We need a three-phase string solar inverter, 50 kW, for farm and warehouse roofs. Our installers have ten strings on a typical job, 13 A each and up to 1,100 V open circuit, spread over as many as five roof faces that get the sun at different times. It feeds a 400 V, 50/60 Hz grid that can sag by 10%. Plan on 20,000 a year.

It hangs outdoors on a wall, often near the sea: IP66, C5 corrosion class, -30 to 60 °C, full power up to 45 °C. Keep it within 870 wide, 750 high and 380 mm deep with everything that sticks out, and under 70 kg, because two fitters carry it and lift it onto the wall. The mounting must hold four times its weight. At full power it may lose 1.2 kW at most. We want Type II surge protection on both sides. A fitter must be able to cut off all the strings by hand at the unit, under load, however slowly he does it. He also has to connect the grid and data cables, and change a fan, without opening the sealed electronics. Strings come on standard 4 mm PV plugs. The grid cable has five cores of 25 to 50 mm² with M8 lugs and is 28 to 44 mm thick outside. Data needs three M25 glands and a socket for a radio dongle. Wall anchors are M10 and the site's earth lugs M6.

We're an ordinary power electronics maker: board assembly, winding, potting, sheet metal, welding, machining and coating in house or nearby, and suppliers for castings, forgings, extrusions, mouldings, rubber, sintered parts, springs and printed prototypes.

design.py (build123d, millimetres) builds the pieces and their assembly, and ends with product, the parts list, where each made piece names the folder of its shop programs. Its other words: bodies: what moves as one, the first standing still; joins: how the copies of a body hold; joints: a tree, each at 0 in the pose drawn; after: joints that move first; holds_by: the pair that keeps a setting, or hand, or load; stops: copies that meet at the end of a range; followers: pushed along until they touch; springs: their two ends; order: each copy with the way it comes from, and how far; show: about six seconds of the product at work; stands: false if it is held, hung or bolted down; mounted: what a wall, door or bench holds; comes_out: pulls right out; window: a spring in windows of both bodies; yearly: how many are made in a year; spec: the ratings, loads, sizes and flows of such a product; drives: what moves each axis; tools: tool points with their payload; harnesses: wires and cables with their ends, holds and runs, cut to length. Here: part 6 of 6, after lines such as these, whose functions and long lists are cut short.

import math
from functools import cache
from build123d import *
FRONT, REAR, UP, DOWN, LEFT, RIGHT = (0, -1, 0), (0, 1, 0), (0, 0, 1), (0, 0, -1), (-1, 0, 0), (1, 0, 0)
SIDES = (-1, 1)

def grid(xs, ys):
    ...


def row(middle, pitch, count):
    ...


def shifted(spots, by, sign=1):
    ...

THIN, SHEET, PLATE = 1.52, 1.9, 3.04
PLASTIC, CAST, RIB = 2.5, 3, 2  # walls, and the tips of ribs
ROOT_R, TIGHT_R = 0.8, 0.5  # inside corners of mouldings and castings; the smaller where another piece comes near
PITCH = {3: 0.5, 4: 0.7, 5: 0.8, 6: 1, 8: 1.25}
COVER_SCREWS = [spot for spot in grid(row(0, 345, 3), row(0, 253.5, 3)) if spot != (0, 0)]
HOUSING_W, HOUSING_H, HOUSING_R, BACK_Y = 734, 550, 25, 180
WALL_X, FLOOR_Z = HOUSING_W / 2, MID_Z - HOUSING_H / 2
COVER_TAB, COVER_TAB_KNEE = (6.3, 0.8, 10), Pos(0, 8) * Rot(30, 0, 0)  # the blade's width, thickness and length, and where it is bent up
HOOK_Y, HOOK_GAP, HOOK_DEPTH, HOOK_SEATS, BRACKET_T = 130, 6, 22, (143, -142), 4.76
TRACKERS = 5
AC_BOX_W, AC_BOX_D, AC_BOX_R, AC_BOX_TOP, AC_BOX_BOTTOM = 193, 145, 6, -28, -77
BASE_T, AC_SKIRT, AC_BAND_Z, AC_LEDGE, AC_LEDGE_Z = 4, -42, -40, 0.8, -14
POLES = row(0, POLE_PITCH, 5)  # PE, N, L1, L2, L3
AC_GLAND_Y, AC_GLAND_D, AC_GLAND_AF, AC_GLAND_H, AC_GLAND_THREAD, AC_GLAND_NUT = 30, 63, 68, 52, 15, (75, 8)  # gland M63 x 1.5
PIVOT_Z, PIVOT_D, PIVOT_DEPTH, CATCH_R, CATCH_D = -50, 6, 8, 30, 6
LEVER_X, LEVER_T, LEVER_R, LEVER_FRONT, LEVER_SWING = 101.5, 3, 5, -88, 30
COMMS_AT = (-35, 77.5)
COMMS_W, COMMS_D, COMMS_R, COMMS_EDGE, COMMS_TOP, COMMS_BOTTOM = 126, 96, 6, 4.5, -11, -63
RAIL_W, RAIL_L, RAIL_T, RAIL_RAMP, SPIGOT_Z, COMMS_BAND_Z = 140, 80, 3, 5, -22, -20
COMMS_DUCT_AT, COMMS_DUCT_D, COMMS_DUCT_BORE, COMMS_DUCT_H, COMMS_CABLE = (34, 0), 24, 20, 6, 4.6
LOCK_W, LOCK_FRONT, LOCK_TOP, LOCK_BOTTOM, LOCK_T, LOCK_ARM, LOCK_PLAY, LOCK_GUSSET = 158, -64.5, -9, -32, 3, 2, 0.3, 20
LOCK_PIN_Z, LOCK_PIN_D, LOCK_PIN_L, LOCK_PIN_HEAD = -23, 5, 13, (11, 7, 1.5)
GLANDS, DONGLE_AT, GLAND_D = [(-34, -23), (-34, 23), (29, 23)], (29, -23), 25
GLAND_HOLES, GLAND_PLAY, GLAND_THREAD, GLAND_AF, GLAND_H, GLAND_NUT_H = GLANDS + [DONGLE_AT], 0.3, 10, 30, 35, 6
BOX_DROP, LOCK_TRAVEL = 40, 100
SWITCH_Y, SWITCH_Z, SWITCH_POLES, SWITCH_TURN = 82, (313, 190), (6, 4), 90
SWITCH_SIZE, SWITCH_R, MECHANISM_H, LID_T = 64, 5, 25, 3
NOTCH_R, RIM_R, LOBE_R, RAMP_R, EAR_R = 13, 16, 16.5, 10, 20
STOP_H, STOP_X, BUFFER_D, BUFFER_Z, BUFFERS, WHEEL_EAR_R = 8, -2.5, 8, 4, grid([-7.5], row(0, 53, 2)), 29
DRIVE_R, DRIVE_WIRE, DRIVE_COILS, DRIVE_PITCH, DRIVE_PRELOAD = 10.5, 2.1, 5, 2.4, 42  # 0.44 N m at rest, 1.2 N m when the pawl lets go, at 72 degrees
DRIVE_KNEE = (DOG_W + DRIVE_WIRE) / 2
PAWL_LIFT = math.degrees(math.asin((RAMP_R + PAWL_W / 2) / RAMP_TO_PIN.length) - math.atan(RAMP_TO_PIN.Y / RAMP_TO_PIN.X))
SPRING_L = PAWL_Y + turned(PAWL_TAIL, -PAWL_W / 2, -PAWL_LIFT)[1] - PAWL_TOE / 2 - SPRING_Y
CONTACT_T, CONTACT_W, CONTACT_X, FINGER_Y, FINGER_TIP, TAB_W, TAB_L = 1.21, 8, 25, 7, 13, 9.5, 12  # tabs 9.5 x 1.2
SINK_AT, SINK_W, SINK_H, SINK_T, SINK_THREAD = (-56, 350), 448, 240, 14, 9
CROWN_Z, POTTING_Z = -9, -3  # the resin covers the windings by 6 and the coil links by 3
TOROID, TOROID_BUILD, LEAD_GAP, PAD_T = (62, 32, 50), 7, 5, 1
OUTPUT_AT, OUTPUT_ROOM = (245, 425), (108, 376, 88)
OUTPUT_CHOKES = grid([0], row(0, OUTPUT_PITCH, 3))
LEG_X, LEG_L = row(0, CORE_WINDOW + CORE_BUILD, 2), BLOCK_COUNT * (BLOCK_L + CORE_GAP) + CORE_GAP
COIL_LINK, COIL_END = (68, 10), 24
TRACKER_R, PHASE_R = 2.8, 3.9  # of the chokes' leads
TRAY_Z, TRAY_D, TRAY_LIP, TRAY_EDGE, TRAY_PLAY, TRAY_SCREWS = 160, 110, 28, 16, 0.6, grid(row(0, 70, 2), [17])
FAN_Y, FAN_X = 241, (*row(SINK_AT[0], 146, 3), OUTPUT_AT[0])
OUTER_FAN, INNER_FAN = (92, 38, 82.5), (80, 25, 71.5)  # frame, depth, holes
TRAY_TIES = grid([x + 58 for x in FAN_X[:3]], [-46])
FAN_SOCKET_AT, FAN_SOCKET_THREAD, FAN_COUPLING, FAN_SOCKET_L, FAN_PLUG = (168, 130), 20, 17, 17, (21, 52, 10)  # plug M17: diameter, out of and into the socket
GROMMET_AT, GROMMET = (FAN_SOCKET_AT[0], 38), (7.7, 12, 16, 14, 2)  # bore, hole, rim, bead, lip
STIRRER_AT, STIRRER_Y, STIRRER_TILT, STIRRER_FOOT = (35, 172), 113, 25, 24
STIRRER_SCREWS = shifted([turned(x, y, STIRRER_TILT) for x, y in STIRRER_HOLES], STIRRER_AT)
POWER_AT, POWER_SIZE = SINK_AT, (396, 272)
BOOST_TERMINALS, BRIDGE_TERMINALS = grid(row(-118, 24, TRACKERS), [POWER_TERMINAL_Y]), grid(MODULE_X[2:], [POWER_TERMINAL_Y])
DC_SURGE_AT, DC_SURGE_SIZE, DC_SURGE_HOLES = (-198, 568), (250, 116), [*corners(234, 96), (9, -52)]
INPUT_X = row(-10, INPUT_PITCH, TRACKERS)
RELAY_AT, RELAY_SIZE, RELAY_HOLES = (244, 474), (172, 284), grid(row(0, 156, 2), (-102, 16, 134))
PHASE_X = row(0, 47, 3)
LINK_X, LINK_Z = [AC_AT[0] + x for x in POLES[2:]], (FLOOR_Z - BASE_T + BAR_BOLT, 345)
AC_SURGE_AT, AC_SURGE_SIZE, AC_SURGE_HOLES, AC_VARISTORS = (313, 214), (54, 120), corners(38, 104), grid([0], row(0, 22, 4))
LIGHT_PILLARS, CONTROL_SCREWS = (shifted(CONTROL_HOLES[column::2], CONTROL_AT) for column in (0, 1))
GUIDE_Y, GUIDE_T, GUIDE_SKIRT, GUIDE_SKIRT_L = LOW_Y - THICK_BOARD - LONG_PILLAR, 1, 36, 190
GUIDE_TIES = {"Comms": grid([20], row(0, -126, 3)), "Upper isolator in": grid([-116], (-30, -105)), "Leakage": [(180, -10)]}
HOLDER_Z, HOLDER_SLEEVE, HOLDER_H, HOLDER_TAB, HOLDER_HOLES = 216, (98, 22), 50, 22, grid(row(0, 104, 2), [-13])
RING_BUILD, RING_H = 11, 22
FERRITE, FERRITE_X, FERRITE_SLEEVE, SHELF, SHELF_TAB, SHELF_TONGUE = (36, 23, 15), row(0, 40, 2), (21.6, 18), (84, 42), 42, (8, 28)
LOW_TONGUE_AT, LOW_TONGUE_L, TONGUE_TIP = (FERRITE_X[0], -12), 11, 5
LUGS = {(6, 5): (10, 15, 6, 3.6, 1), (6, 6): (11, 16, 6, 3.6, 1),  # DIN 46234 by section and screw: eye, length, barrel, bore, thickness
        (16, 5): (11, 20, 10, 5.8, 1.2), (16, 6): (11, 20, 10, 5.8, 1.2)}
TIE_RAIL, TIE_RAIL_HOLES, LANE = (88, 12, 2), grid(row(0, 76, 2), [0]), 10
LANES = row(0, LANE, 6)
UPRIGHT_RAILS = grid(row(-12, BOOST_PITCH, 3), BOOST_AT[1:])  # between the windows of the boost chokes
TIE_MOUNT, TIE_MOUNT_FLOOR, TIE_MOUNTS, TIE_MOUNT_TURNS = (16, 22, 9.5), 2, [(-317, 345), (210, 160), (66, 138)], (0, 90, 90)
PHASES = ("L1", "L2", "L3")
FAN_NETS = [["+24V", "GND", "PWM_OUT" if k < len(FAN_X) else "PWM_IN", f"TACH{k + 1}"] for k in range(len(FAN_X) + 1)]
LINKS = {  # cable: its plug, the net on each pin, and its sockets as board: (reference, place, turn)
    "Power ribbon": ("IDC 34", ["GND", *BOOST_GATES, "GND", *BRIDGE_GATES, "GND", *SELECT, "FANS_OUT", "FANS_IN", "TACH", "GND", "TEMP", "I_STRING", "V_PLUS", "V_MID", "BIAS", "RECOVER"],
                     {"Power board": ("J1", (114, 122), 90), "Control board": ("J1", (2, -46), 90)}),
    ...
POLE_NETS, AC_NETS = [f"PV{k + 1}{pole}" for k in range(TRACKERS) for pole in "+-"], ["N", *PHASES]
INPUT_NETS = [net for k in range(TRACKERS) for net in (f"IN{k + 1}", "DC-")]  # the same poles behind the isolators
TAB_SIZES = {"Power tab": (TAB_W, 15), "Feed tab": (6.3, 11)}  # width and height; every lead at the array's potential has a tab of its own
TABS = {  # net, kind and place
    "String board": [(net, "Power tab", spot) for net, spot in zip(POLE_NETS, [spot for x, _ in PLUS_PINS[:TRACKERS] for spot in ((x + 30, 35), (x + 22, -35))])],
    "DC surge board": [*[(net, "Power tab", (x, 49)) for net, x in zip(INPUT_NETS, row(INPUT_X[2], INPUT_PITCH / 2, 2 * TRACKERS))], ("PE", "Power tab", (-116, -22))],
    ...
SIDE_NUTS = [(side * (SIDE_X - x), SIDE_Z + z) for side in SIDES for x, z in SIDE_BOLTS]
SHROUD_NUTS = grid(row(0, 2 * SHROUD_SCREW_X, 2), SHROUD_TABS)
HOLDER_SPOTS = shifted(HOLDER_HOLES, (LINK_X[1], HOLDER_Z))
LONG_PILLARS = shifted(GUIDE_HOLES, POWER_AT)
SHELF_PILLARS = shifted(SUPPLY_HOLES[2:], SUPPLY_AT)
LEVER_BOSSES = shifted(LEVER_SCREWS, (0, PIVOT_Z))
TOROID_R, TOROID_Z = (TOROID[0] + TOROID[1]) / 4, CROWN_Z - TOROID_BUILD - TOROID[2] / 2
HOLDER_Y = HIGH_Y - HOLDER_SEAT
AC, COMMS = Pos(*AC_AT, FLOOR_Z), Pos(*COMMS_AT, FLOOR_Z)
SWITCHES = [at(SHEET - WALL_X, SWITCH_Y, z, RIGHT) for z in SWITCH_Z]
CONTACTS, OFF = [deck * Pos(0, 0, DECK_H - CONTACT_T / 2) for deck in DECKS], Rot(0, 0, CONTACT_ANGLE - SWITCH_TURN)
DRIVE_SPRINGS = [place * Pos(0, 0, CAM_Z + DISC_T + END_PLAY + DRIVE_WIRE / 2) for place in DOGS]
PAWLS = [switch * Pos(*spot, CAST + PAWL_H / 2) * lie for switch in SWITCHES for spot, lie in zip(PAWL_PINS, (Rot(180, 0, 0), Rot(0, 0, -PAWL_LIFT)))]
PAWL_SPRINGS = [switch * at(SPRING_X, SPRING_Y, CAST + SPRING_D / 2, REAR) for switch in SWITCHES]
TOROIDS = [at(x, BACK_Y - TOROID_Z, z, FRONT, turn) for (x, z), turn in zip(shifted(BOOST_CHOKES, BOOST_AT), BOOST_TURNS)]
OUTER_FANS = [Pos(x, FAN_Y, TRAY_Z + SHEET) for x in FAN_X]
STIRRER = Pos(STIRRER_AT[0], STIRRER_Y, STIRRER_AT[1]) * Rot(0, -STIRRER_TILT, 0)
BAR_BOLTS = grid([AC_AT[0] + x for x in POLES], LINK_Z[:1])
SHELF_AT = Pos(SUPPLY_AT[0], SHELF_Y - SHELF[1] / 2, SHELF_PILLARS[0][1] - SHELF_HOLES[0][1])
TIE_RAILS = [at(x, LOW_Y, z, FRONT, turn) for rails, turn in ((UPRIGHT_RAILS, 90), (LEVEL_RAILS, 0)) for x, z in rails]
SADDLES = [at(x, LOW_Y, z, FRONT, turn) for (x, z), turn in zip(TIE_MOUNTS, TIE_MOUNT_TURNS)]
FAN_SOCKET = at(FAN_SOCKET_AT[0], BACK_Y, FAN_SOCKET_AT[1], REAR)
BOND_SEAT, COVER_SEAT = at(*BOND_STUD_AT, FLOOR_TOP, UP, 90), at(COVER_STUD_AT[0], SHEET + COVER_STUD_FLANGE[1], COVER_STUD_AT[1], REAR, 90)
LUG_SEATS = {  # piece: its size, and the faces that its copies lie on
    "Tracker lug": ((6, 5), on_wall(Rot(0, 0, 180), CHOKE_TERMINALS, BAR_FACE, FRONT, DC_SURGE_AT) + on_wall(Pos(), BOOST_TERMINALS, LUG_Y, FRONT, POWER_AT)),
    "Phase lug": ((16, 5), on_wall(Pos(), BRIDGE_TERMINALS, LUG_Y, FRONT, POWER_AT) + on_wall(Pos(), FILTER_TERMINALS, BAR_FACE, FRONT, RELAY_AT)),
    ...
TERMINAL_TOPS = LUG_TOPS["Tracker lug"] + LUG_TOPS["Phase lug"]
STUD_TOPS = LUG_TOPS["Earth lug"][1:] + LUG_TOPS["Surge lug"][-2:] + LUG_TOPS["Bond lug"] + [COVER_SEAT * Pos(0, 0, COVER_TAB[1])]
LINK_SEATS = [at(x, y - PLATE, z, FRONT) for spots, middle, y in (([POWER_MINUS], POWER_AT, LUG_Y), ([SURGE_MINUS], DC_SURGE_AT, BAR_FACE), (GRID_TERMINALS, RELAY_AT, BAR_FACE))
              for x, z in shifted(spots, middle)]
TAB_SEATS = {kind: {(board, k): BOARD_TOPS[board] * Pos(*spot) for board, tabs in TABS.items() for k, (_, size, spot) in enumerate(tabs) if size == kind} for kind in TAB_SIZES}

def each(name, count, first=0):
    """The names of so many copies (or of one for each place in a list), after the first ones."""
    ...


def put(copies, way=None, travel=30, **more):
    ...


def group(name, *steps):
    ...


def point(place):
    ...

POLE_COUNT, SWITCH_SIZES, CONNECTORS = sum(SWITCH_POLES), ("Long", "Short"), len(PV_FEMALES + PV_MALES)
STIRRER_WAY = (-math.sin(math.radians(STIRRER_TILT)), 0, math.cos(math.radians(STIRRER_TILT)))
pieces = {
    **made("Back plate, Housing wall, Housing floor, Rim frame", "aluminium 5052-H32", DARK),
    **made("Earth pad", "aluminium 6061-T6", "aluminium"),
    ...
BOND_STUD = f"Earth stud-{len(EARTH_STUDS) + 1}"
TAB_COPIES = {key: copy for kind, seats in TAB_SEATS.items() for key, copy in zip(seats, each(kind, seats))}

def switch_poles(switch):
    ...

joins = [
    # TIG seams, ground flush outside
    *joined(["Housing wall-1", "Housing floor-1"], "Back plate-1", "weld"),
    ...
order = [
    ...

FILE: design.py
    group("ferrites", put("Ferrite shelf-1"), put(each("Ferrite ring", FERRITE_X), UP, 45)), put("@ferrites", FRONT, 100), put(each("Shelf screw", SHELF_PILLARS), FRONT),
    group("links", put("Core holder-1"), put("Ring core-1", UP, 60), put("Leakage sensor-1", UP, 60), put(each("Link bar", LINK_X), UP, 150)),
    put("@links", FRONT, 140), put(each("Holder screw", HOLDER_SPOTS), FRONT), put("Minus bar-1", FRONT, 160),
    put([copy for name, (_, seats) in LUG_SEATS.items() for copy in each(name, seats) if copy not in ("Earth lug-2", "Bond lug-1")], FRONT, 190),
    put(each("Bar washer", POLES), FRONT), put(each("Bar bolt", POLES), FRONT), put(each("Link washer", LINK_SEATS), FRONT), put(each("Bar screw", LINK_SEATS), FRONT),
    put(each("Lug washer", TERMINAL_TOPS), FRONT), put(each("Lug screw", TERMINAL_TOPS), FRONT),
    *[put(copy, path=[[0, -20, 0], [-22, 0, 0], [0, -170, 0]]) for copy in ("Earth lug-2", "Earth washer-1", "Earth nut-1")],
    put(each("Earth washer", 2, 1), FRONT, 190), put(each("Earth nut", 2, 1), FRONT, 190),
    *[put(copy, path=[[0, 0, 30], [0, -60, 0]]) for copy in ("Bond lug-1", "Earth washer-4", "Earth nut-4")],
    group("inner fan", put("Fan bracket-1"), put("Inner fan frame-1, Inner fan rotor-1", STIRRER_WAY), put(each("Fan screw", 4, 4 * len(FAN_X)), [-v for v in STIRRER_WAY])),
    put("@inner fan", path=[[0, 0, 10], [0, -180, 0]]), put(each("Bracket screw", STIRRER_SCREWS), FRONT),
    put("Left side plate-1, Right side plate-1", REAR), put(each("Side bolt", SIDE_NUTS), REAR),
    group("shroud", put("Shroud-1"), put(each("Duct wall", 2), FRONT, 130)),
    put("@shroud", REAR, 160), put(each("Shroud screw", SHROUD_NUTS), REAR),
    group("fan tray", put("Fan tray-1"), put(each("Tray nut", 2), RIGHT), put(each("Tray nut", 2, 2), LEFT), put("Tray grommet-1", UP),
          *[put(f"Outer fan frame-{k + 1}, Outer fan rotor-{k + 1}", UP) for k in range(len(FAN_X))],
          put(each("Fan guard", 2), UP), put(each("Fan screw", 8, 4 * len(FAN_X) + 4), UP), put(each("Fan screw", 4 * len(FAN_X)), DOWN)),
    put("@fan tray", path=[[0, 0, -60], [0, 160, 0]]), put(each("Tray screw", 2), LEFT), put(each("Tray screw", 2, 2), RIGHT), put("Fan plug-1", REAR),
    put("Air guide-1", path=[[0, -2, 0], [0, 0, 8], [4, 0, 0], [0, -140, 0]]), put(each("Guide screw", LONG_PILLARS), FRONT), put("Duct plug-1", UP, 15),
    put("Light board-1", FRONT), put(each("Light screw", LIGHT_PILLARS), FRONT),
    group("cover", put("Cover-1"), put("Cover stud-1", REAR), put("Badge-1", FRONT), put("Cover gasket-1, Lens-1", REAR),
          *[put(copy, REAR) for copy in ("Cover tab-1", "Earth washer-5", "Earth nut-5")]),
    put("@cover", FRONT), put(each("Sealing washer", COVER_SCREWS), FRONT), put(each("Cover screw", COVER_SCREWS), FRONT),

    put(each("Earth washer", 2, len(STUD_TOPS)), RIGHT), put(each("Earth screw", 2), RIGHT),
    group("ac box", put("AC box-1"), put("AC gland-1", UP, 70), put("AC gland nut-1", DOWN)),
    group("ac lever", put("AC lever-1"), put(each("Lever backing", 2), REAR), put(each("Lever rivet", 2), FRONT)),
    put("@ac box", DOWN, BOX_DROP), put("@ac lever", DOWN, 70, turn={"at": point(AC * Pos(0, 0, PIVOT_Z)), "axis": RIGHT, "angle": LEVER_SWING}),
    put("Lever pin-1", LEFT, 15), put("Lever pin-2", RIGHT, 15), put(each("Lever screw", 2), FRONT),
    group("comms box", put("Comms box-1"), put(each("Signal gland", GLANDS) + ["Dongle socket-1"], DOWN), put(each("Gland lock nut", GLAND_HOLES), UP, 60)),
    put("@comms box", DOWN, BOX_DROP), put("Comms lock-1", FRONT, LOCK_TRAVEL),
    group("lock pin", put("Lock pin-1"), put("Pin ring-1", REAR)), put("@lock pin", FRONT),
    put("Wall bracket-1", path=[[0, 0, -HOOK_DEPTH - 3], [0, 40, 0]]), put("Hook screw-1", LEFT, 45), put("Hook screw-2", RIGHT, 45),
]


# ---- Wiring
def end(on, by, place, out, **more):
    return {"on": on, "by": by, "at": list(place), "out": out, **more}


def lug_end(on, name, k):
    kind, seats = LUG_SEATS[name]
    _, length, _, bore, thickness = LUGS[kind]
    out, up = ([round(v) for v in way] for way in (Plane(seats[k]).y_dir, Plane(seats[k]).z_dir))
    return end(on, f"ring M{kind[1]}", point(seats[k] * Pos(0, length, thickness + bore / 2)), out, drawn=f"{name}-{k + 1}", row=up)


def tab_end(board, k):
    """An insulated, latching receptacle on a board's tab."""
    kind = TABS[board][k][1]
    seat, (width, height) = TAB_SEATS[kind][board, k], TAB_SIZES[kind]
    out, along = ([round(v) for v in way] for way in (Plane(seat).z_dir, Plane(seat).y_dir))
    return end(TAB_COPIES[board, k], f"spade {width}", point(seat * Pos(0, 0, height)), out, row=along)


def plugs(name):
    return [{"board": f"{board}-1", "ref": ref} for board, (ref, _, _) in LINKS[name][2].items()]


def guide_ties(name, radius, along=DOWN):
    return [{"tie": "Air guide-1", "at": [x, GUIDE_Y - GUIDE_T - radius, z], "along": along, "after": "Guide screw-4"} for x, z in shifted(GUIDE_TIES[name], POWER_AT)]


def rail_tie(rail, lane, radius):
    return {"tie": f"Tie rail-{rail + 1}", "at": point(TIE_RAILS[rail] * Pos(LANES[lane], 0, TIE_RAIL[2] + radius)), "along": LEFT if rail < len(UPRIGHT_RAILS) else UP}


def mount_tie(k, radius, along):
    return {"tie": f"Tie mount-{k + 1}", "at": point(SADDLES[k] * Pos(0, 0, TIE_MOUNT[2] + radius)), "along": along}


def low_tongue_tie(radius):
    return {"tie": "Ferrite shelf-1", "at": point(SHELF_AT * Pos(*LOW_TONGUE_AT) * Pos(0, PLASTIC / 2 + radius, TONGUE_TIP - LOW_TONGUE_L - PLASTIC)), "along": UP}


def ferrite_way(k, radius):
    """Up through a sleeve of the shelf to the tie on its tongue."""
    sleeve = SHELF_AT * Pos(FERRITE_X[k], FERRITE_SLEEVE[1] / 2 - radius - TIGHT_R)
    return [point(SHELF_AT * Pos(FERRITE_X[k], 0)), {"tie": "Ferrite shelf-1", "at": point(sleeve * Pos(0, 0, SHELF_TONGUE[1] - TONGUE_TIP)), "along": UP}]


def run(first, way, last, lengths):
    """A run and its ties. A free length follows the start and each tie; a lead bent by hand has none, as it is as long as its way."""
    via, holds = [first, next(lengths, 0)], {}
    for stop in way:
        if isinstance(stop, dict):
            holds[f"tie{len(holds) + 1}"] = stop
            via += [f"tie{len(holds)}", next(lengths, 0)]
        else:
            via.append(list(stop))
    return [*via, last], holds


def harness(name, ends, way, after="Bracket screw-2", **how):
    via, holds = run("a", way, "b", iter(CUT_LENGTHS.get(name, [])))
    return {"name": name, "after": after, "ends": dict(zip("ab", ends)), "holds": holds, "runs": [{"via": via, **how}]}


def lead(name, first, last, way, wire, amps, net=None, **when):
    """One wire, bent by hand along its way."""
    return {**harness(name, [first, last], way, dressed=True, **when), "wires": [[net or name, "a.1", "b.1", wire, amps]]}


def choke_lead(name, winding, start, lug, way, wire, amps):
    """Its lug is crimped on after potting. It is tied down before the boards go in, and screwed to its terminal after them."""
    return lead(name, end(winding, "lead", (start[0], BACK_Y - CROWN_Z, start[1]), FRONT), {**lug, "after": "Bracket screw-2", "fitted_in_place": True}, way, wire, amps, after="Rail screw-1")


def ribbon(name, exits, way, amps):
    cores = [[net, str(pin), str(pin), "grey" if pin > 1 else "red", amps if net in SUPPLY_COLOURS else 0.01] for pin, net in enumerate(LINKS[name][1], 1)]
    return {**harness(name, [{**plug, "exit": out} for plug, out in zip(plugs(name), exits)], way),
            "cables": [{"kind": f"ribbon {len(cores)}-way", "from": "a", "to": "b", "cores": cores}]}


def cable(name, way, wire, amps, unit=None, cover="sleeve", **when):
    """Pin to pin between two sockets, or from a unit's own lead to one."""
    wires = [[net, f"a.{pin}", f"b.{pin}", f"{wire} {SUPPLY_COLOURS.get(net, SIGNAL_COLOURS[pin % len(SIGNAL_COLOURS)])}", amps if net in SUPPLY_COLOURS else 0.01]
             for pin, net in enumerate(LINKS[name][1], 1) if net]
    ends = [unit, {**plugs(name)[0], "fitted_in_place": "pins" in unit}] if unit else plugs(name)
    return {**harness(name, ends, way, cover=cover, **when), "wires": wires}


def fan_wires(fan, key, plug, first_pin=0):
    return [[net, f"{key}.{pin}", f"{plug}.{first_pin + pin}", f"AWG24 {colour}", amps] for pin, (net, (colour, amps)) in enumerate(zip(FAN_NETS[fan], FAN_CORES), 1)]


def fan_tray_loom():
    """The leads of the four fans gather on their tray and end in one plug, so that the tray comes out for service."""
    x, y, half = GROMMET_AT[0], FAN_Y + GROMMET_AT[1], OUTER_FAN[0] / 2
    ends = {f"fan{k + 1}": end(f"Outer fan frame-{k + 1}", "lead", (fan_x + side * half, FAN_Y + offset, TRAY_Z + 34), (side, 0, 0), row=REAR)
            for k, (fan_x, side, offset) in enumerate(zip(FAN_X, (1, 1, 1, -1), (-14, -14, 10, 10)))}
    plug = end("Fan socket-1", "M17 17", point(FAN_SOCKET * Pos(0, 0, FAN_SOCKET_L + FAN_PLUG[1])), REAR, drawn="Fan plug-1", fitted_in_place=True, after="Fan plug-1")
    holds = {**{f"tie{k + 1}": {"tie": "Fan tray-1", "at": [u, FAN_Y + v, FAN_LANE[1]], "along": RIGHT} for k, (u, v) in enumerate(TRAY_TIES)},
             "all": {"at": [x, y, TRAY_Z + SHEET / 2 + 15], "along": DOWN}, "grommet": {"by": "Tray grommet-1", "at": [x, y, TRAY_Z + SHEET / 2], "along": DOWN}}
    ways = [("fan1", "tie1"), ("tie1", [FAN_X[1], *FAN_LANE], "tie2"), ("fan2", "tie2"), ("tie2", [FAN_X[2], *FAN_LANE], "tie3"),
            ("tie3", [x, 215, 172], [x, 255, 198], "all"), ("fan3", "all"), ("fan4", "all"), ("all", "grommet"), ("grommet", "plug")]
    return {"name": "Fan tray", "after": "Fan screw-1", "ends": {**ends, "plug": plug}, "holds": holds,
            "runs": [{"via": [way[0], length, *way[1:]], "cover": "sleeve"} for way, length in zip(ways, CUT_LENGTHS["Fan tray"])],
            "wires": [wire for k, key in enumerate(ends) for wire in fan_wires(k, key, "plug", k * len(FAN_CORES))]}


def inner_fan_loom():
    start = STIRRER * Pos(-INNER_FAN[0] / 2, 0, INNER_FAN[1] - 5)
    fan = end("Inner fan frame-1", "lead", point(start), (-STIRRER_WAY[2], 0, STIRRER_WAY[0]), row=REAR)
    return {**harness("Inner fan", [fan, *plugs("Inner fan")], [(-28, STIRRER_Y + 4, 200)]), "wires": fan_wires(len(FAN_X), "a", "b")}


def cover_bond():
    """Gasket and paint insulate the cover; this lead earths it. Its loop lets the cover come 380 off, where the receptacle is unlatched by hand."""
    tip = COVER_SEAT * COVER_TAB_KNEE * Pos(0, COVER_TAB[2], COVER_TAB[1] / 2)
    ends = [lug_end(BOND_STUD, "Bond lug", 0), end("Cover tab-1", f"spade {COVER_TAB[0]}", point(tip), [round(v, 3) for v in Plane(tip).y_dir], row=UP)]
    return {**harness("Cover earth", ends, [(120, 28, 116), (88, 28, 146), (120, 28, 176)], after="Guide screw-4"), "wires": [["PE", "a.1", "b.1", EARTH_WIRE, 0]]}


def isolator_loom(name, switch, side, board, way):
    """The leads between one row of an isolator's tabs and a board, tied into a trunk between two breakouts. The lower isolator has the first trackers."""
    ends, wires = {}, []
    for n, k in enumerate(switch_poles(switch), 1):
        tab, pad = CONTACTS[k] * Pos(side * CONTACT_X, SWITCH_SIZE / 2 + TAB_L), (k + SWITCH_POLES[1]) % POLE_COUNT
        ends[f"tab{n}"] = end(f"{'Long' if side > 0 else 'Short'} contact-{k + 1}", "spade 9.5", point(tab), UP)
        ends[f"pad{n}"] = tab_end(board, pad)
        wires.append([TABS[board][pad][0], f"tab{n}.1", f"pad{n}.1", f"{TRACKER_WIRE} {('red', 'black')[k % 2]}", TRACKER_AMPS])
    (near, near_way), *between, (far, far_way) = way
    lengths = iter(CUT_LENGTHS[name])
    trunk, holds = run("tab", between, "pad", lengths)
    return {"name": name, "after": "Bracket screw-2", "ends": ends, "wires": wires,
            "holds": {"tab": {"at": near, "along": near_way}, "pad": {"at": far, "along": far_way}, **holds},
            "runs": [{"via": trunk, "cover": "ties"}, *[[key, length, key[:3]] for key, length in zip(ends, lengths)]]}


TRACKER_WIRE, TRACKER_AMPS, FEED_WIRE = "6 mm2 silicone", 26, "AWG18 silicone 3000 V"
PHASE_WIRE, PHASE_AMPS = "16 mm2 silicone white", 84
EARTH_WIRE, UPPER_LOOM_R, LOWER_LOOM_R = "6 mm2 flex green-yellow", 8.2, 6.8
SUPPLY_COLOURS = {"+24V": "orange", "+12V": "yellow", "+5V": "red", "DONGLE_5V": "red", "GND": "black", "DONGLE_GND": "black", "N": "blue", "L1_FUSED": "brown"}
SIGNAL_COLOURS, AC_COLOURS = ("white", "grey", "blue", "green", "violet", "brown"), ("blue", "brown", "black", "grey")
CUT_LENGTHS = {  # free lengths, run by run; an isolator's loom has its trunk first, then a tab's tail and a pad's tail in turn
    "Fan tray": [58, 150, 58, 150, 120, 51, 50, 15, 49], "Inner fan": [110],
    "Upper isolator in": [120, 75, 41, 125, 85, 115, 61, 100, 90, 85, 60, 72, 115, 60, 85], "Lower isolator in": [95, 93, 95, 80, 64, 66, 90, 52, 52],
    "Upper isolator out": [58, 150, 86, 105, 81, 100, 76, 95, 73, 95, 73, 100, 75, 105],
    "Lower isolator out": [56, 146, 34, 105, 65, 95, 63, 86, 64, 87, 67, 90],
    "Power ribbon": [65], "Output ribbon": [35], "Input ribbon": [62], "Control supply": [100], "Low supply": [43],
    "String signals": [150], "Dongle": [105], "Outer fans": [150], "Leakage": [125, 90], "Comms": [150, 126, 126, 128, 85], "Light": [150],
    "Night supply": [150, 147, 125], "Recovery control": [65], "Cover earth": [400],
}
FAN_CORES, FAN_LANE = (("red", 0.75), ("black", 0.75), ("blue", 0.01), ("yellow", 0.01)), (BACK_Y + 9, TRAY_Z + 5)  # y, z of the way along the fans
DUCT_AT, DONGLE_END = shifted([COMMS_DUCT_AT], COMMS_AT)[0], point(COMMS * Pos(*DONGLE_AT, COMMS_BOTTOM + GLAND_THREAD))
SENSOR_LEAD = end("Leakage sensor-1", "lead", (LINK_X[0], HOLDER_Y - HOLDER_SLEEVE[1] / 2 - RING_BUILD, HOLDER_Z + 1.5 * RING_H), FRONT)
SOCKET_LEAD = end("Fan socket-1", "lead", point(FAN_SOCKET * Pos(0, 0, -GLAND_THREAD)), FRONT,
                  pins={str(pin): point(FAN_SOCKET * Pos(*spot, -GLAND_THREAD)) for pin, spot in enumerate(grid(row(0, 2.2, 4), row(0, 2.2, 4)), 1)})

harnesses = [
    fan_tray_loom(),
    inner_fan_loom(),
    isolator_loom("Upper isolator in", 0, -1, "String board", [((-225, 50, 395), RIGHT), (-180, 66, 375), *guide_ties("Upper isolator in", 9), ((-176, 80, 205), DOWN)]),
    isolator_loom("Lower isolator in", 1, -1, "String board", [((-250, 50, 262), RIGHT), (-222, 54, 240), ((-244, 72, 202), DOWN)]),
    isolator_loom("Upper isolator out", 0, 1, "DC surge board", [((-287, 73, 428), UP), *ferrite_way(1, UPPER_LOOM_R), (-228, 55, 520), ((-168, 48, 552), UP)]),
    isolator_loom("Lower isolator out", 1, 1, "DC surge board",
                  [((-315, 146, 290), UP), mount_tie(0, LOWER_LOOM_R, UP), (-326, 126, 396), low_tongue_tie(LOWER_LOOM_R), *ferrite_way(0, LOWER_LOOM_R), ((-268, 50, 556), UP)]),
    lead("Earth", lug_end("Bar bolt-1", "Earth lug", 0), lug_end("Earth stud-1", "Earth lug", 1), [(109, 105, 198), (109, 173, 198)],
         "16 mm2 flex green-yellow", 0, "PE"),
    lead("DC surge earth", tab_end("DC surge board", len(INPUT_NETS)), lug_end("Earth stud-2", "Surge lug", 4), [(-314, 76, 546), (-338, 76, 568), (-338, 174, 568)], EARTH_WIRE, 0, "PE"),
    lead("AC surge earth", tab_end("AC surge board", len(AC_NETS)), lug_end("Earth stud-3", "Surge lug", 5), [(335, 76, 214), (346, 76, 140), (346, 174, 140)], EARTH_WIRE, 0, "PE"),
    cover_bond(),
    ribbon("Power ribbon", (UP, DOWN), [(58, 128, 496)], 0.1),
    ribbon("Output ribbon", (LEFT, RIGHT), [(151, 102, 568)], 0.6),
    ribbon("Input ribbon", (RIGHT, LEFT), [(-52, 100, 554)], 0.15),
    cable("Control supply", [(-22, 112, 484), (-12, 90, 508)], "AWG20", 1.6, cover="twisted"),
    lead("Star point", tab_end("Output board", 0), tab_end("Power board", 0), [(167, 76, 510), (154, 76, 472), (133, 116, 458)], TRACKER_WIRE + " white", 15, "MID"),
    lead("Feed plus", tab_end("Power board", 1), tab_end("Supply board", 0), [(-245, 126, 450), (-269, 126, 479)], FEED_WIRE + " red", 0.7, "FEED"),
    lead("Feed minus", tab_end("Power board", 2), tab_end("Supply board", 1), [(-238, 114, 462), (-269, 114, 463)], FEED_WIRE + " black", 0.7, "DC-"),
    lead("Array bias", tab_end("Power board", 3), tab_end("Recovery board", 0), [(-120, 114, 224), (-92, 114, 185)], FEED_WIRE + " violet", 0.01, "LIFT"),
    cable("Low supply", [(-257, 132, 389)], "AWG20", 3.2, cover="ties"),
    cable("String signals", [(-98, 124, 208), (-96, 70, 186), (-112, 50, 160)], "AWG24", 0.16),
    cable("Outer fans", [(156, 138, 145), (126, 118, 208)], "AWG24", FAN_CORES[0][1], SOCKET_LEAD),
    cable("Night supply", [(296, 88, 148), (268, 125, 152), mount_tie(1, 2.3, LEFT), (150, 156, 156), mount_tie(2, 2.3, LEFT), (20, 140, 130), (-14, 120, 136)], "AWG20 silicone", 0.2),
    cable("Recovery control", [(-26, 124, 205)], "AWG20", 1.5),
    cable("Leakage", [(160, 66, 272), *guide_ties("Leakage", 2, UP), (150, 86, 382)], "AWG26", 0.03, SENSOR_LEAD),
    cable("Comms", [(-22, 82, 580), (-40, 82, 535), *guide_ties("Comms", 3), (-24, 68, 180), (*DUCT_AT, 135),
                    {"by": "Duct plug-1", "at": [*DUCT_AT, FLOOR_Z + COMMS_DUCT_H], "along": DOWN, "after": "Duct plug-1"},
                    (*DUCT_AT, 85), (-14, DUCT_AT[1], 62)], "AWG26", 0.35, after="Guide screw-4"),
    cable("Light", [(6, 84, 600), (20, 60, 552)], "AWG26", 0.1, after="Guide screw-4"),
    cable("Dongle", [(-16, 60, 72), (-46, 58, 66), (-40, 46, 60)], "AWG26", 0.5, end("Dongle socket-1", "lead", DONGLE_END, UP), after="Guide screw-4", cover="twisted"),
]
for k, ((x, z), (net, _, spot)) in enumerate(zip(BAR_BOLTS[1:], TABS["AC surge board"])):
    pad_x, pad_z = shifted([spot], AC_SURGE_AT)[0]
    harnesses.append(lead(f"Surge {net}", lug_end(f"Bar bolt-{k + 2}", "Surge lug", k), tab_end("AC surge board", k),
                          [(x + 4, 88, 174), (x + 18, 74 - 7 * k, 180 + 5 * k), (pad_x, 74 - 7 * k, pad_z)], f"4 mm2 flex {AC_COLOURS[k]}", 0, net))

for k, (x, _, z) in enumerate(point(toroid * Pos(-TOROID_R, 0)) for toroid in TOROIDS):
    in_x, out_x = DC_SURGE_AT[0] + INPUT_X[k], POWER_AT[0] + BOOST_TERMINALS[k][0]
    rails, winding = range(k - 2, -1, -1), f"Boost winding-{k + 1}"
    harnesses += [
        choke_lead(f"Boost in {k + 1}", winding, (x, z + LEAD_GAP), lug_end(f"Input terminal-{k + 1}", "Tracker lug", k),
                   [*[rail_tie(rail, k + 1, TRACKER_R) for rail in rails], (in_x, (150, 146, 150, 140, 132)[k], max(z + LEAD_GAP, z + LANES[k + 1])), (in_x, 136, 490), (in_x, 106, 490)],
                   TRACKER_WIRE + " red", TRACKER_AMPS),
        choke_lead(f"Boost out {k + 1}", winding, (x, z - LEAD_GAP), lug_end(f"Power terminal-{k + 1}", "Tracker lug", TRACKERS + k),
                   [*[rail_tie(rail, 4 - k, TRACKER_R) for rail in rails], (out_x - 2, 154, 542 - 5 * k)], TRACKER_WIRE + " red", TRACKER_AMPS)]
PHASE_WAYS = [  # of L1, L2 and L3: its choke, the way from there to the bridge, and the way to the filter
    (2, [(219, 148, 571), (105, 148, 570), rail_tie(2, 4, PHASE_R), (34, 147, 562), (-56, 146, 545)], [(271, 142, 571), (197, 146, 592)]),
    (0, [(219, 157, 327), rail_tie(3, 0, PHASE_R), rail_tie(4, 1, PHASE_R), (230, 150, 543), (105, 148, 541), rail_tie(2, 1, PHASE_R), (20, 145, 538)],
     [(271, 157, 327), rail_tie(3, 5, PHASE_R), rail_tie(4, 4, PHASE_R), (246, 156, 590)]),
    (1, [(219, 157, 449), rail_tie(4, 0, PHASE_R), (200, 154, 524), (136, 150, 531), (104, 148, 520)], [(271, 157, 449), rail_tie(4, 5, PHASE_R), (291, 152, 550)]),
]
for k, (choke, inward, outward) in enumerate(PHASE_WAYS):
    starts = shifted(grid(LEG_X, [OUTPUT_CHOKES[choke][1] + COIL_END]), OUTPUT_AT)
    harnesses += [
        choke_lead(f"Bridge {PHASES[k]}", f"Output coil-{2 * choke + 1}", starts[0], lug_end(f"Power terminal-{TRACKERS + k + 1}", "Phase lug", k), inward, PHASE_WIRE, PHASE_AMPS),
        choke_lead(f"Filter {PHASES[k]}", f"Output coil-{2 * choke + 2}", starts[1], lug_end(f"Output terminal-{k + 1}", "Phase lug", len(PHASES) + k),
                   [*outward, *[(RELAY_AT[0] + PHASE_X[k], y, 646) for y in (148, 105)]], PHASE_WIRE, PHASE_AMPS)]

FANS = [*[(f"outer fan {k + 1}", f"Outer fan frame-{k + 1}", f"Outer fan rotor-{k + 1}", place, UP, 0.02, 6000) for k, place in enumerate(OUTER_FANS)],
        ("inner fan", "Inner fan frame-1", "Inner fan rotor-1", STIRRER, STIRRER_WAY, 0.007, 4000)]  # N m, rpm
KNOBS, ISOLATORS = ("upper knob", "lower knob"), ("upper isolator", "lower isolator")
UNSCREWED = 360 * 18
LEVER_FREE = {f"lever screw {k}": UNSCREWED for k in (1, 2)}

product = {
    "name": "Three-phase string solar inverter, 50 kW",
    "yearly": 20000,
    "pieces": pieces,
    "bodies": {
        "frame": ["Back plate-1"],  # with the wall bracket, off which the inverter lifts once the two hook screws are out
        **{name: [f"{piece}-{n + 1}" for piece in ("Knob", "Knob insert", "Knob screw", "Switch shaft", "Shaft seal", "Switch cam")] for n, name in enumerate(KNOBS)},
        **{name: [f"Latch wheel-{n + 1}", f"{SWITCH_SIZES[n]} pole shaft-1"]
                 + [copy for k in switch_poles(n) for copy in (f"Switch rotor-{k + 1}", *each("Contact leaf", 2, 2 * k), *each("Leaf rivet", 2, 2 * k))]
           for n, name in enumerate(ISOLATORS)},
        **{f"pawl {k + 1}": [f"Pawl-{k + 1}"] for k in range(len(PAWLS))},
        **{name: [rotor] for name, _, rotor, *_ in FANS},
        "ac box": ["AC box-1", "AC gland-1", "AC gland nut-1", *each("Lever pin", 2)],
        "ac lever": ["AC lever-1", *each("Lever backing", 2), *each("Lever rivet", 2)],
        **{f"lever screw {k}": [f"Lever screw-{k}"] for k in (1, 2)},
        "comms box": ["Comms box-1", "Dongle socket-1", *each("Signal gland", GLANDS), *each("Gland lock nut", GLAND_HOLES)],
        "comms lock": ["Comms lock-1"],
        "lock pin": ["Lock pin-1", "Pin ring-1"],
    },
    "joins": joins,
    "joints": [
        *[{"name": name, "type": "hinge", "on": "frame", "moves": name, "at": point(place), "axis": RIGHT, "range": [0, SWITCH_TURN]} for name, place in zip(KNOBS, SWITCHES)],
        # The rotors follow the knob by its spring: they fly over when it is 72 degrees on its way, in either direction
        *[{"name": name, "type": "hinge", "on": "frame", "moves": name, "at": point(SWITCHES[n] * Pos(0, 0, MECHANISM_H)), "axis": RIGHT, "range": [0, SWITCH_TURN],
           "after": {KNOBS[n]: SWITCH_TURN}, "holds_by": [f"Pawl-{2 * n + 1}", f"Latch wheel-{n + 1}"]} for n, name in enumerate(ISOLATORS)],
        *[{"name": f"pawl {k + 1}", "type": "hinge", "on": "frame", "moves": f"pawl {k + 1}", "at": point(place), "axis": RIGHT,
           "range": [0, round(PAWL_LIFT, 1)]} for k, place in enumerate(PAWLS)],  # the lower pawl lifts, the upper one drops
        *[{"name": name, "type": "hinge", "on": "frame", "moves": name, "at": point(place * Pos(0, 0, 12)), "axis": way} for name, _, _, place, way, *_ in FANS],
        *[{"name": f"lever screw {k + 1}", "type": "screw", "on": "frame", "moves": f"lever screw {k + 1}", "at": point(AC * Pos(x, LEVER_FRONT, z)), "axis": FRONT,
           "pitch": PITCH[4], "range": [0, UNSCREWED], "comes_out": True} for k, (x, z) in enumerate(LEVER_BOSSES)],
        {"name": "ac box", "type": "slide", "on": "frame", "moves": "ac box", "at": point(AC * Pos(0, 0, AC_BAND_Z)), "axis": DOWN,
         "range": [0, AC_BOX_TOP - AC_SKIRT],  # as far as the skirt guides it; then it is off
         "after": {**LEVER_FREE, "ac lever": LEVER_SWING}, "comes_out": True, "holds_by": ["AC box seal-1", "AC box-1"]},  # once the lever's hooks have let go
        {"name": "ac lever", "type": "hinge", "on": "ac box", "moves": "ac lever", "at": point(AC * Pos(0, 0, PIVOT_Z)), "axis": RIGHT, "range": [0, LEVER_SWING],
         "after": LEVER_FREE, "holds_by": "hand"},
        {"name": "lock pin", "type": "slide", "on": "comms lock", "moves": "lock pin", "at": point(COMMS * Pos(0, LOCK_FRONT, LOCK_PIN_Z)), "axis": FRONT,
         "range": [0, LOCK_PIN_L], "comes_out": True, "holds_by": ["Pin ring-1", "Comms box-1"]},
        {"name": "comms lock", "type": "slide", "on": "frame", "moves": "comms lock", "at": point(COMMS * Pos(0, 0, COMMS_TOP)), "axis": FRONT, "range": [0, LOCK_TRAVEL],
         "after": {"lock pin": LOCK_PIN_L}, "comes_out": True},
        {"name": "comms box", "type": "slide", "on": "frame", "moves": "comms box", "at": point(COMMS * Pos(0, 0, COMMS_BAND_Z)), "axis": DOWN,
         "range": [0, COMMS_TOP - SPIGOT_Z],  # as far as the spigot guides it; then it is off
         "after": {"lock pin": LOCK_PIN_L, "comms lock": LOCK_TRAVEL}, "comes_out": True, "holds_by": ["Comms box seal-1", "Comms box-1"]},  # once the lock is out
    ],
    "stops": [
        *[{"joint": name, "at": end, "between": [f"Switch cam-{n + 1}", f"Switch housing-{n + 1}"]} for n, name in enumerate(KNOBS) for end in (0, SWITCH_TURN)],
        *[{"joint": name, "at": end, "between": [f"Latch wheel-{n + 1}", buffer]}
          for n, name in enumerate(ISOLATORS) for end, buffer in zip((SWITCH_TURN, 0), each("Stop buffer", BUFFERS, 2 * n))],
        {"joint": "ac lever", "at": 0, "between": ["Lever backing-1", "AC base-1"]},
        {"joint": "ac lever", "at": LEVER_SWING, "between": ["AC lever-1", "AC box-1"]},
    ],
    "followers": [{"joint": f"pawl {k + 1}", "between": [f"Pawl-{k + 1}", f"Latch wheel-{k // 2 + 1}", f"Switch cam-{k // 2 + 1}"], "toward": side}
                  for k, side in enumerate(len(SWITCHES) * SIDES)],
    "springs": [
        *[{"copy": f"Drive spring-{n + 1}", "from": [ISOLATORS[n], point(place * Pos(EAR_R, -DRIVE_KNEE))],
           "to": [KNOBS[n], point(place * Pos(EAR_R, DRIVE_KNEE, DRIVE_COILS * DRIVE_PITCH))], "window": True} for n, place in enumerate(DRIVE_SPRINGS)],
        *[{"copy": f"Pawl spring-{n + 1}", "from": [f"pawl {2 * n + 1}", point(place)], "to": [f"pawl {2 * n + 2}", point(place * Pos(0, 0, SPRING_L))]}
          for n, place in enumerate(PAWL_SPRINGS)],
    ],
    "drives": [{"joint": name, "by": [frame, rotor], "rated": torque, "peak": 2 * torque, "speed": 6 * rpm, "brake": False} for name, frame, rotor, _, _, torque, rpm in FANS],
    "stands": False,  # in use it hangs on its bracket; the feet are for setting it down
    "mounted": ["Wall bracket-1"],
    "tools": [],  # it carries no work
    # Supplies. Strings: 5 trackers of 200 to 1100 V, 26 A each. Grid: 3 x 400 V, 84 A, on the terminal studs.
    # Supply board: from the DC link over a fuse of 2 A on the power board, 24 V 3.5 A for the fans and 12 V 2.5 A for relays, gate drives and electronics.
    # Recovery board: from L1 and N over a fuse of 1 A. It keeps the controller awake at night, and at its call lifts the array 500 to 650 V above earth.
    # Power: connectors, string board, "... isolator in", isolators, "... isolator out", DC surge board, "Boost in", chokes, "Boost out",
    # power board, "Bridge", chokes, "Filter", output board, link bars, terminal bars; the minus bar leads back to the strings.
    # "Star point" leads the bridge's common-mode ripple from the filter capacitors back to the middle of the link, ahead of the leakage sensor.
    # Earth: PE bar, "Earth", a stud in the welded housing; from further studs to both surge boards and, by "Cover earth", to the cover.
    # Heat sink, choke shells, isolators, feet, side plates, shroud and fan tray are earthed through their screws, whose seats are kept bare.
    # The control board drives the gates, the relays, the five fans and the light, and reads sensors and tachometers,
    # each over one signal cable between board connectors; the outer fans' loom plugs into a sealed socket in the back plate.
    "harnesses": harnesses,
    "order": order,
    "show": [
        *[{"move": {name: SWITCH_TURN}, "seconds": seconds} for pair in zip(KNOBS, ISOLATORS) for name, seconds in zip(pair, (0.7, 0.2))],
        {"light": True, "seconds": 0.8},
        {"move": {name: 2880 for name, *_ in FANS}, "seconds": 3, "steady": True},
        {"move": {name: 0 for name in KNOBS}, "seconds": 0.7},
        {"move": {name: 0 for name in ISOLATORS}, "seconds": 0.2},
    ],
    "spec": {
        "size": [780, 340, 645], "grams": 62000,
        "volts": 400, "amps": 84, "hz": 50, "ka": 10, "watts": 50000, "watts_lost": 1000, "cooling": "AF", "ip": "IP66",
        "loads": [{"on": "Back plate-1", "newtons": 1820, "way": DOWN}],  # three times its weight on top of its own, on the bracket
        "mates": [["PV female-3", "PV female"], ["PV male-3", "PV male"], ["Terminal stud-3", "stud M8"], ["Earth stud-3", "stud M6"],
                  ["Comms box-1", "gland hole M25", point(COMMS * Pos(*GLANDS[0], COMMS_BOTTOM)), DOWN], ["Signal gland-1", "gland M25"],
                  ["AC box-1", "gland hole M63", point(AC * Pos(0, AC_GLAND_Y, AC_BOX_BOTTOM)), DOWN], ["AC gland-1", "gland M63"],
                  ["Heat sink-1", "sink 17", [SINK_AT[0], BACK_Y, SINK_AT[1]], FRONT], ["Bridge module-1", "module 17"]],
    },
}
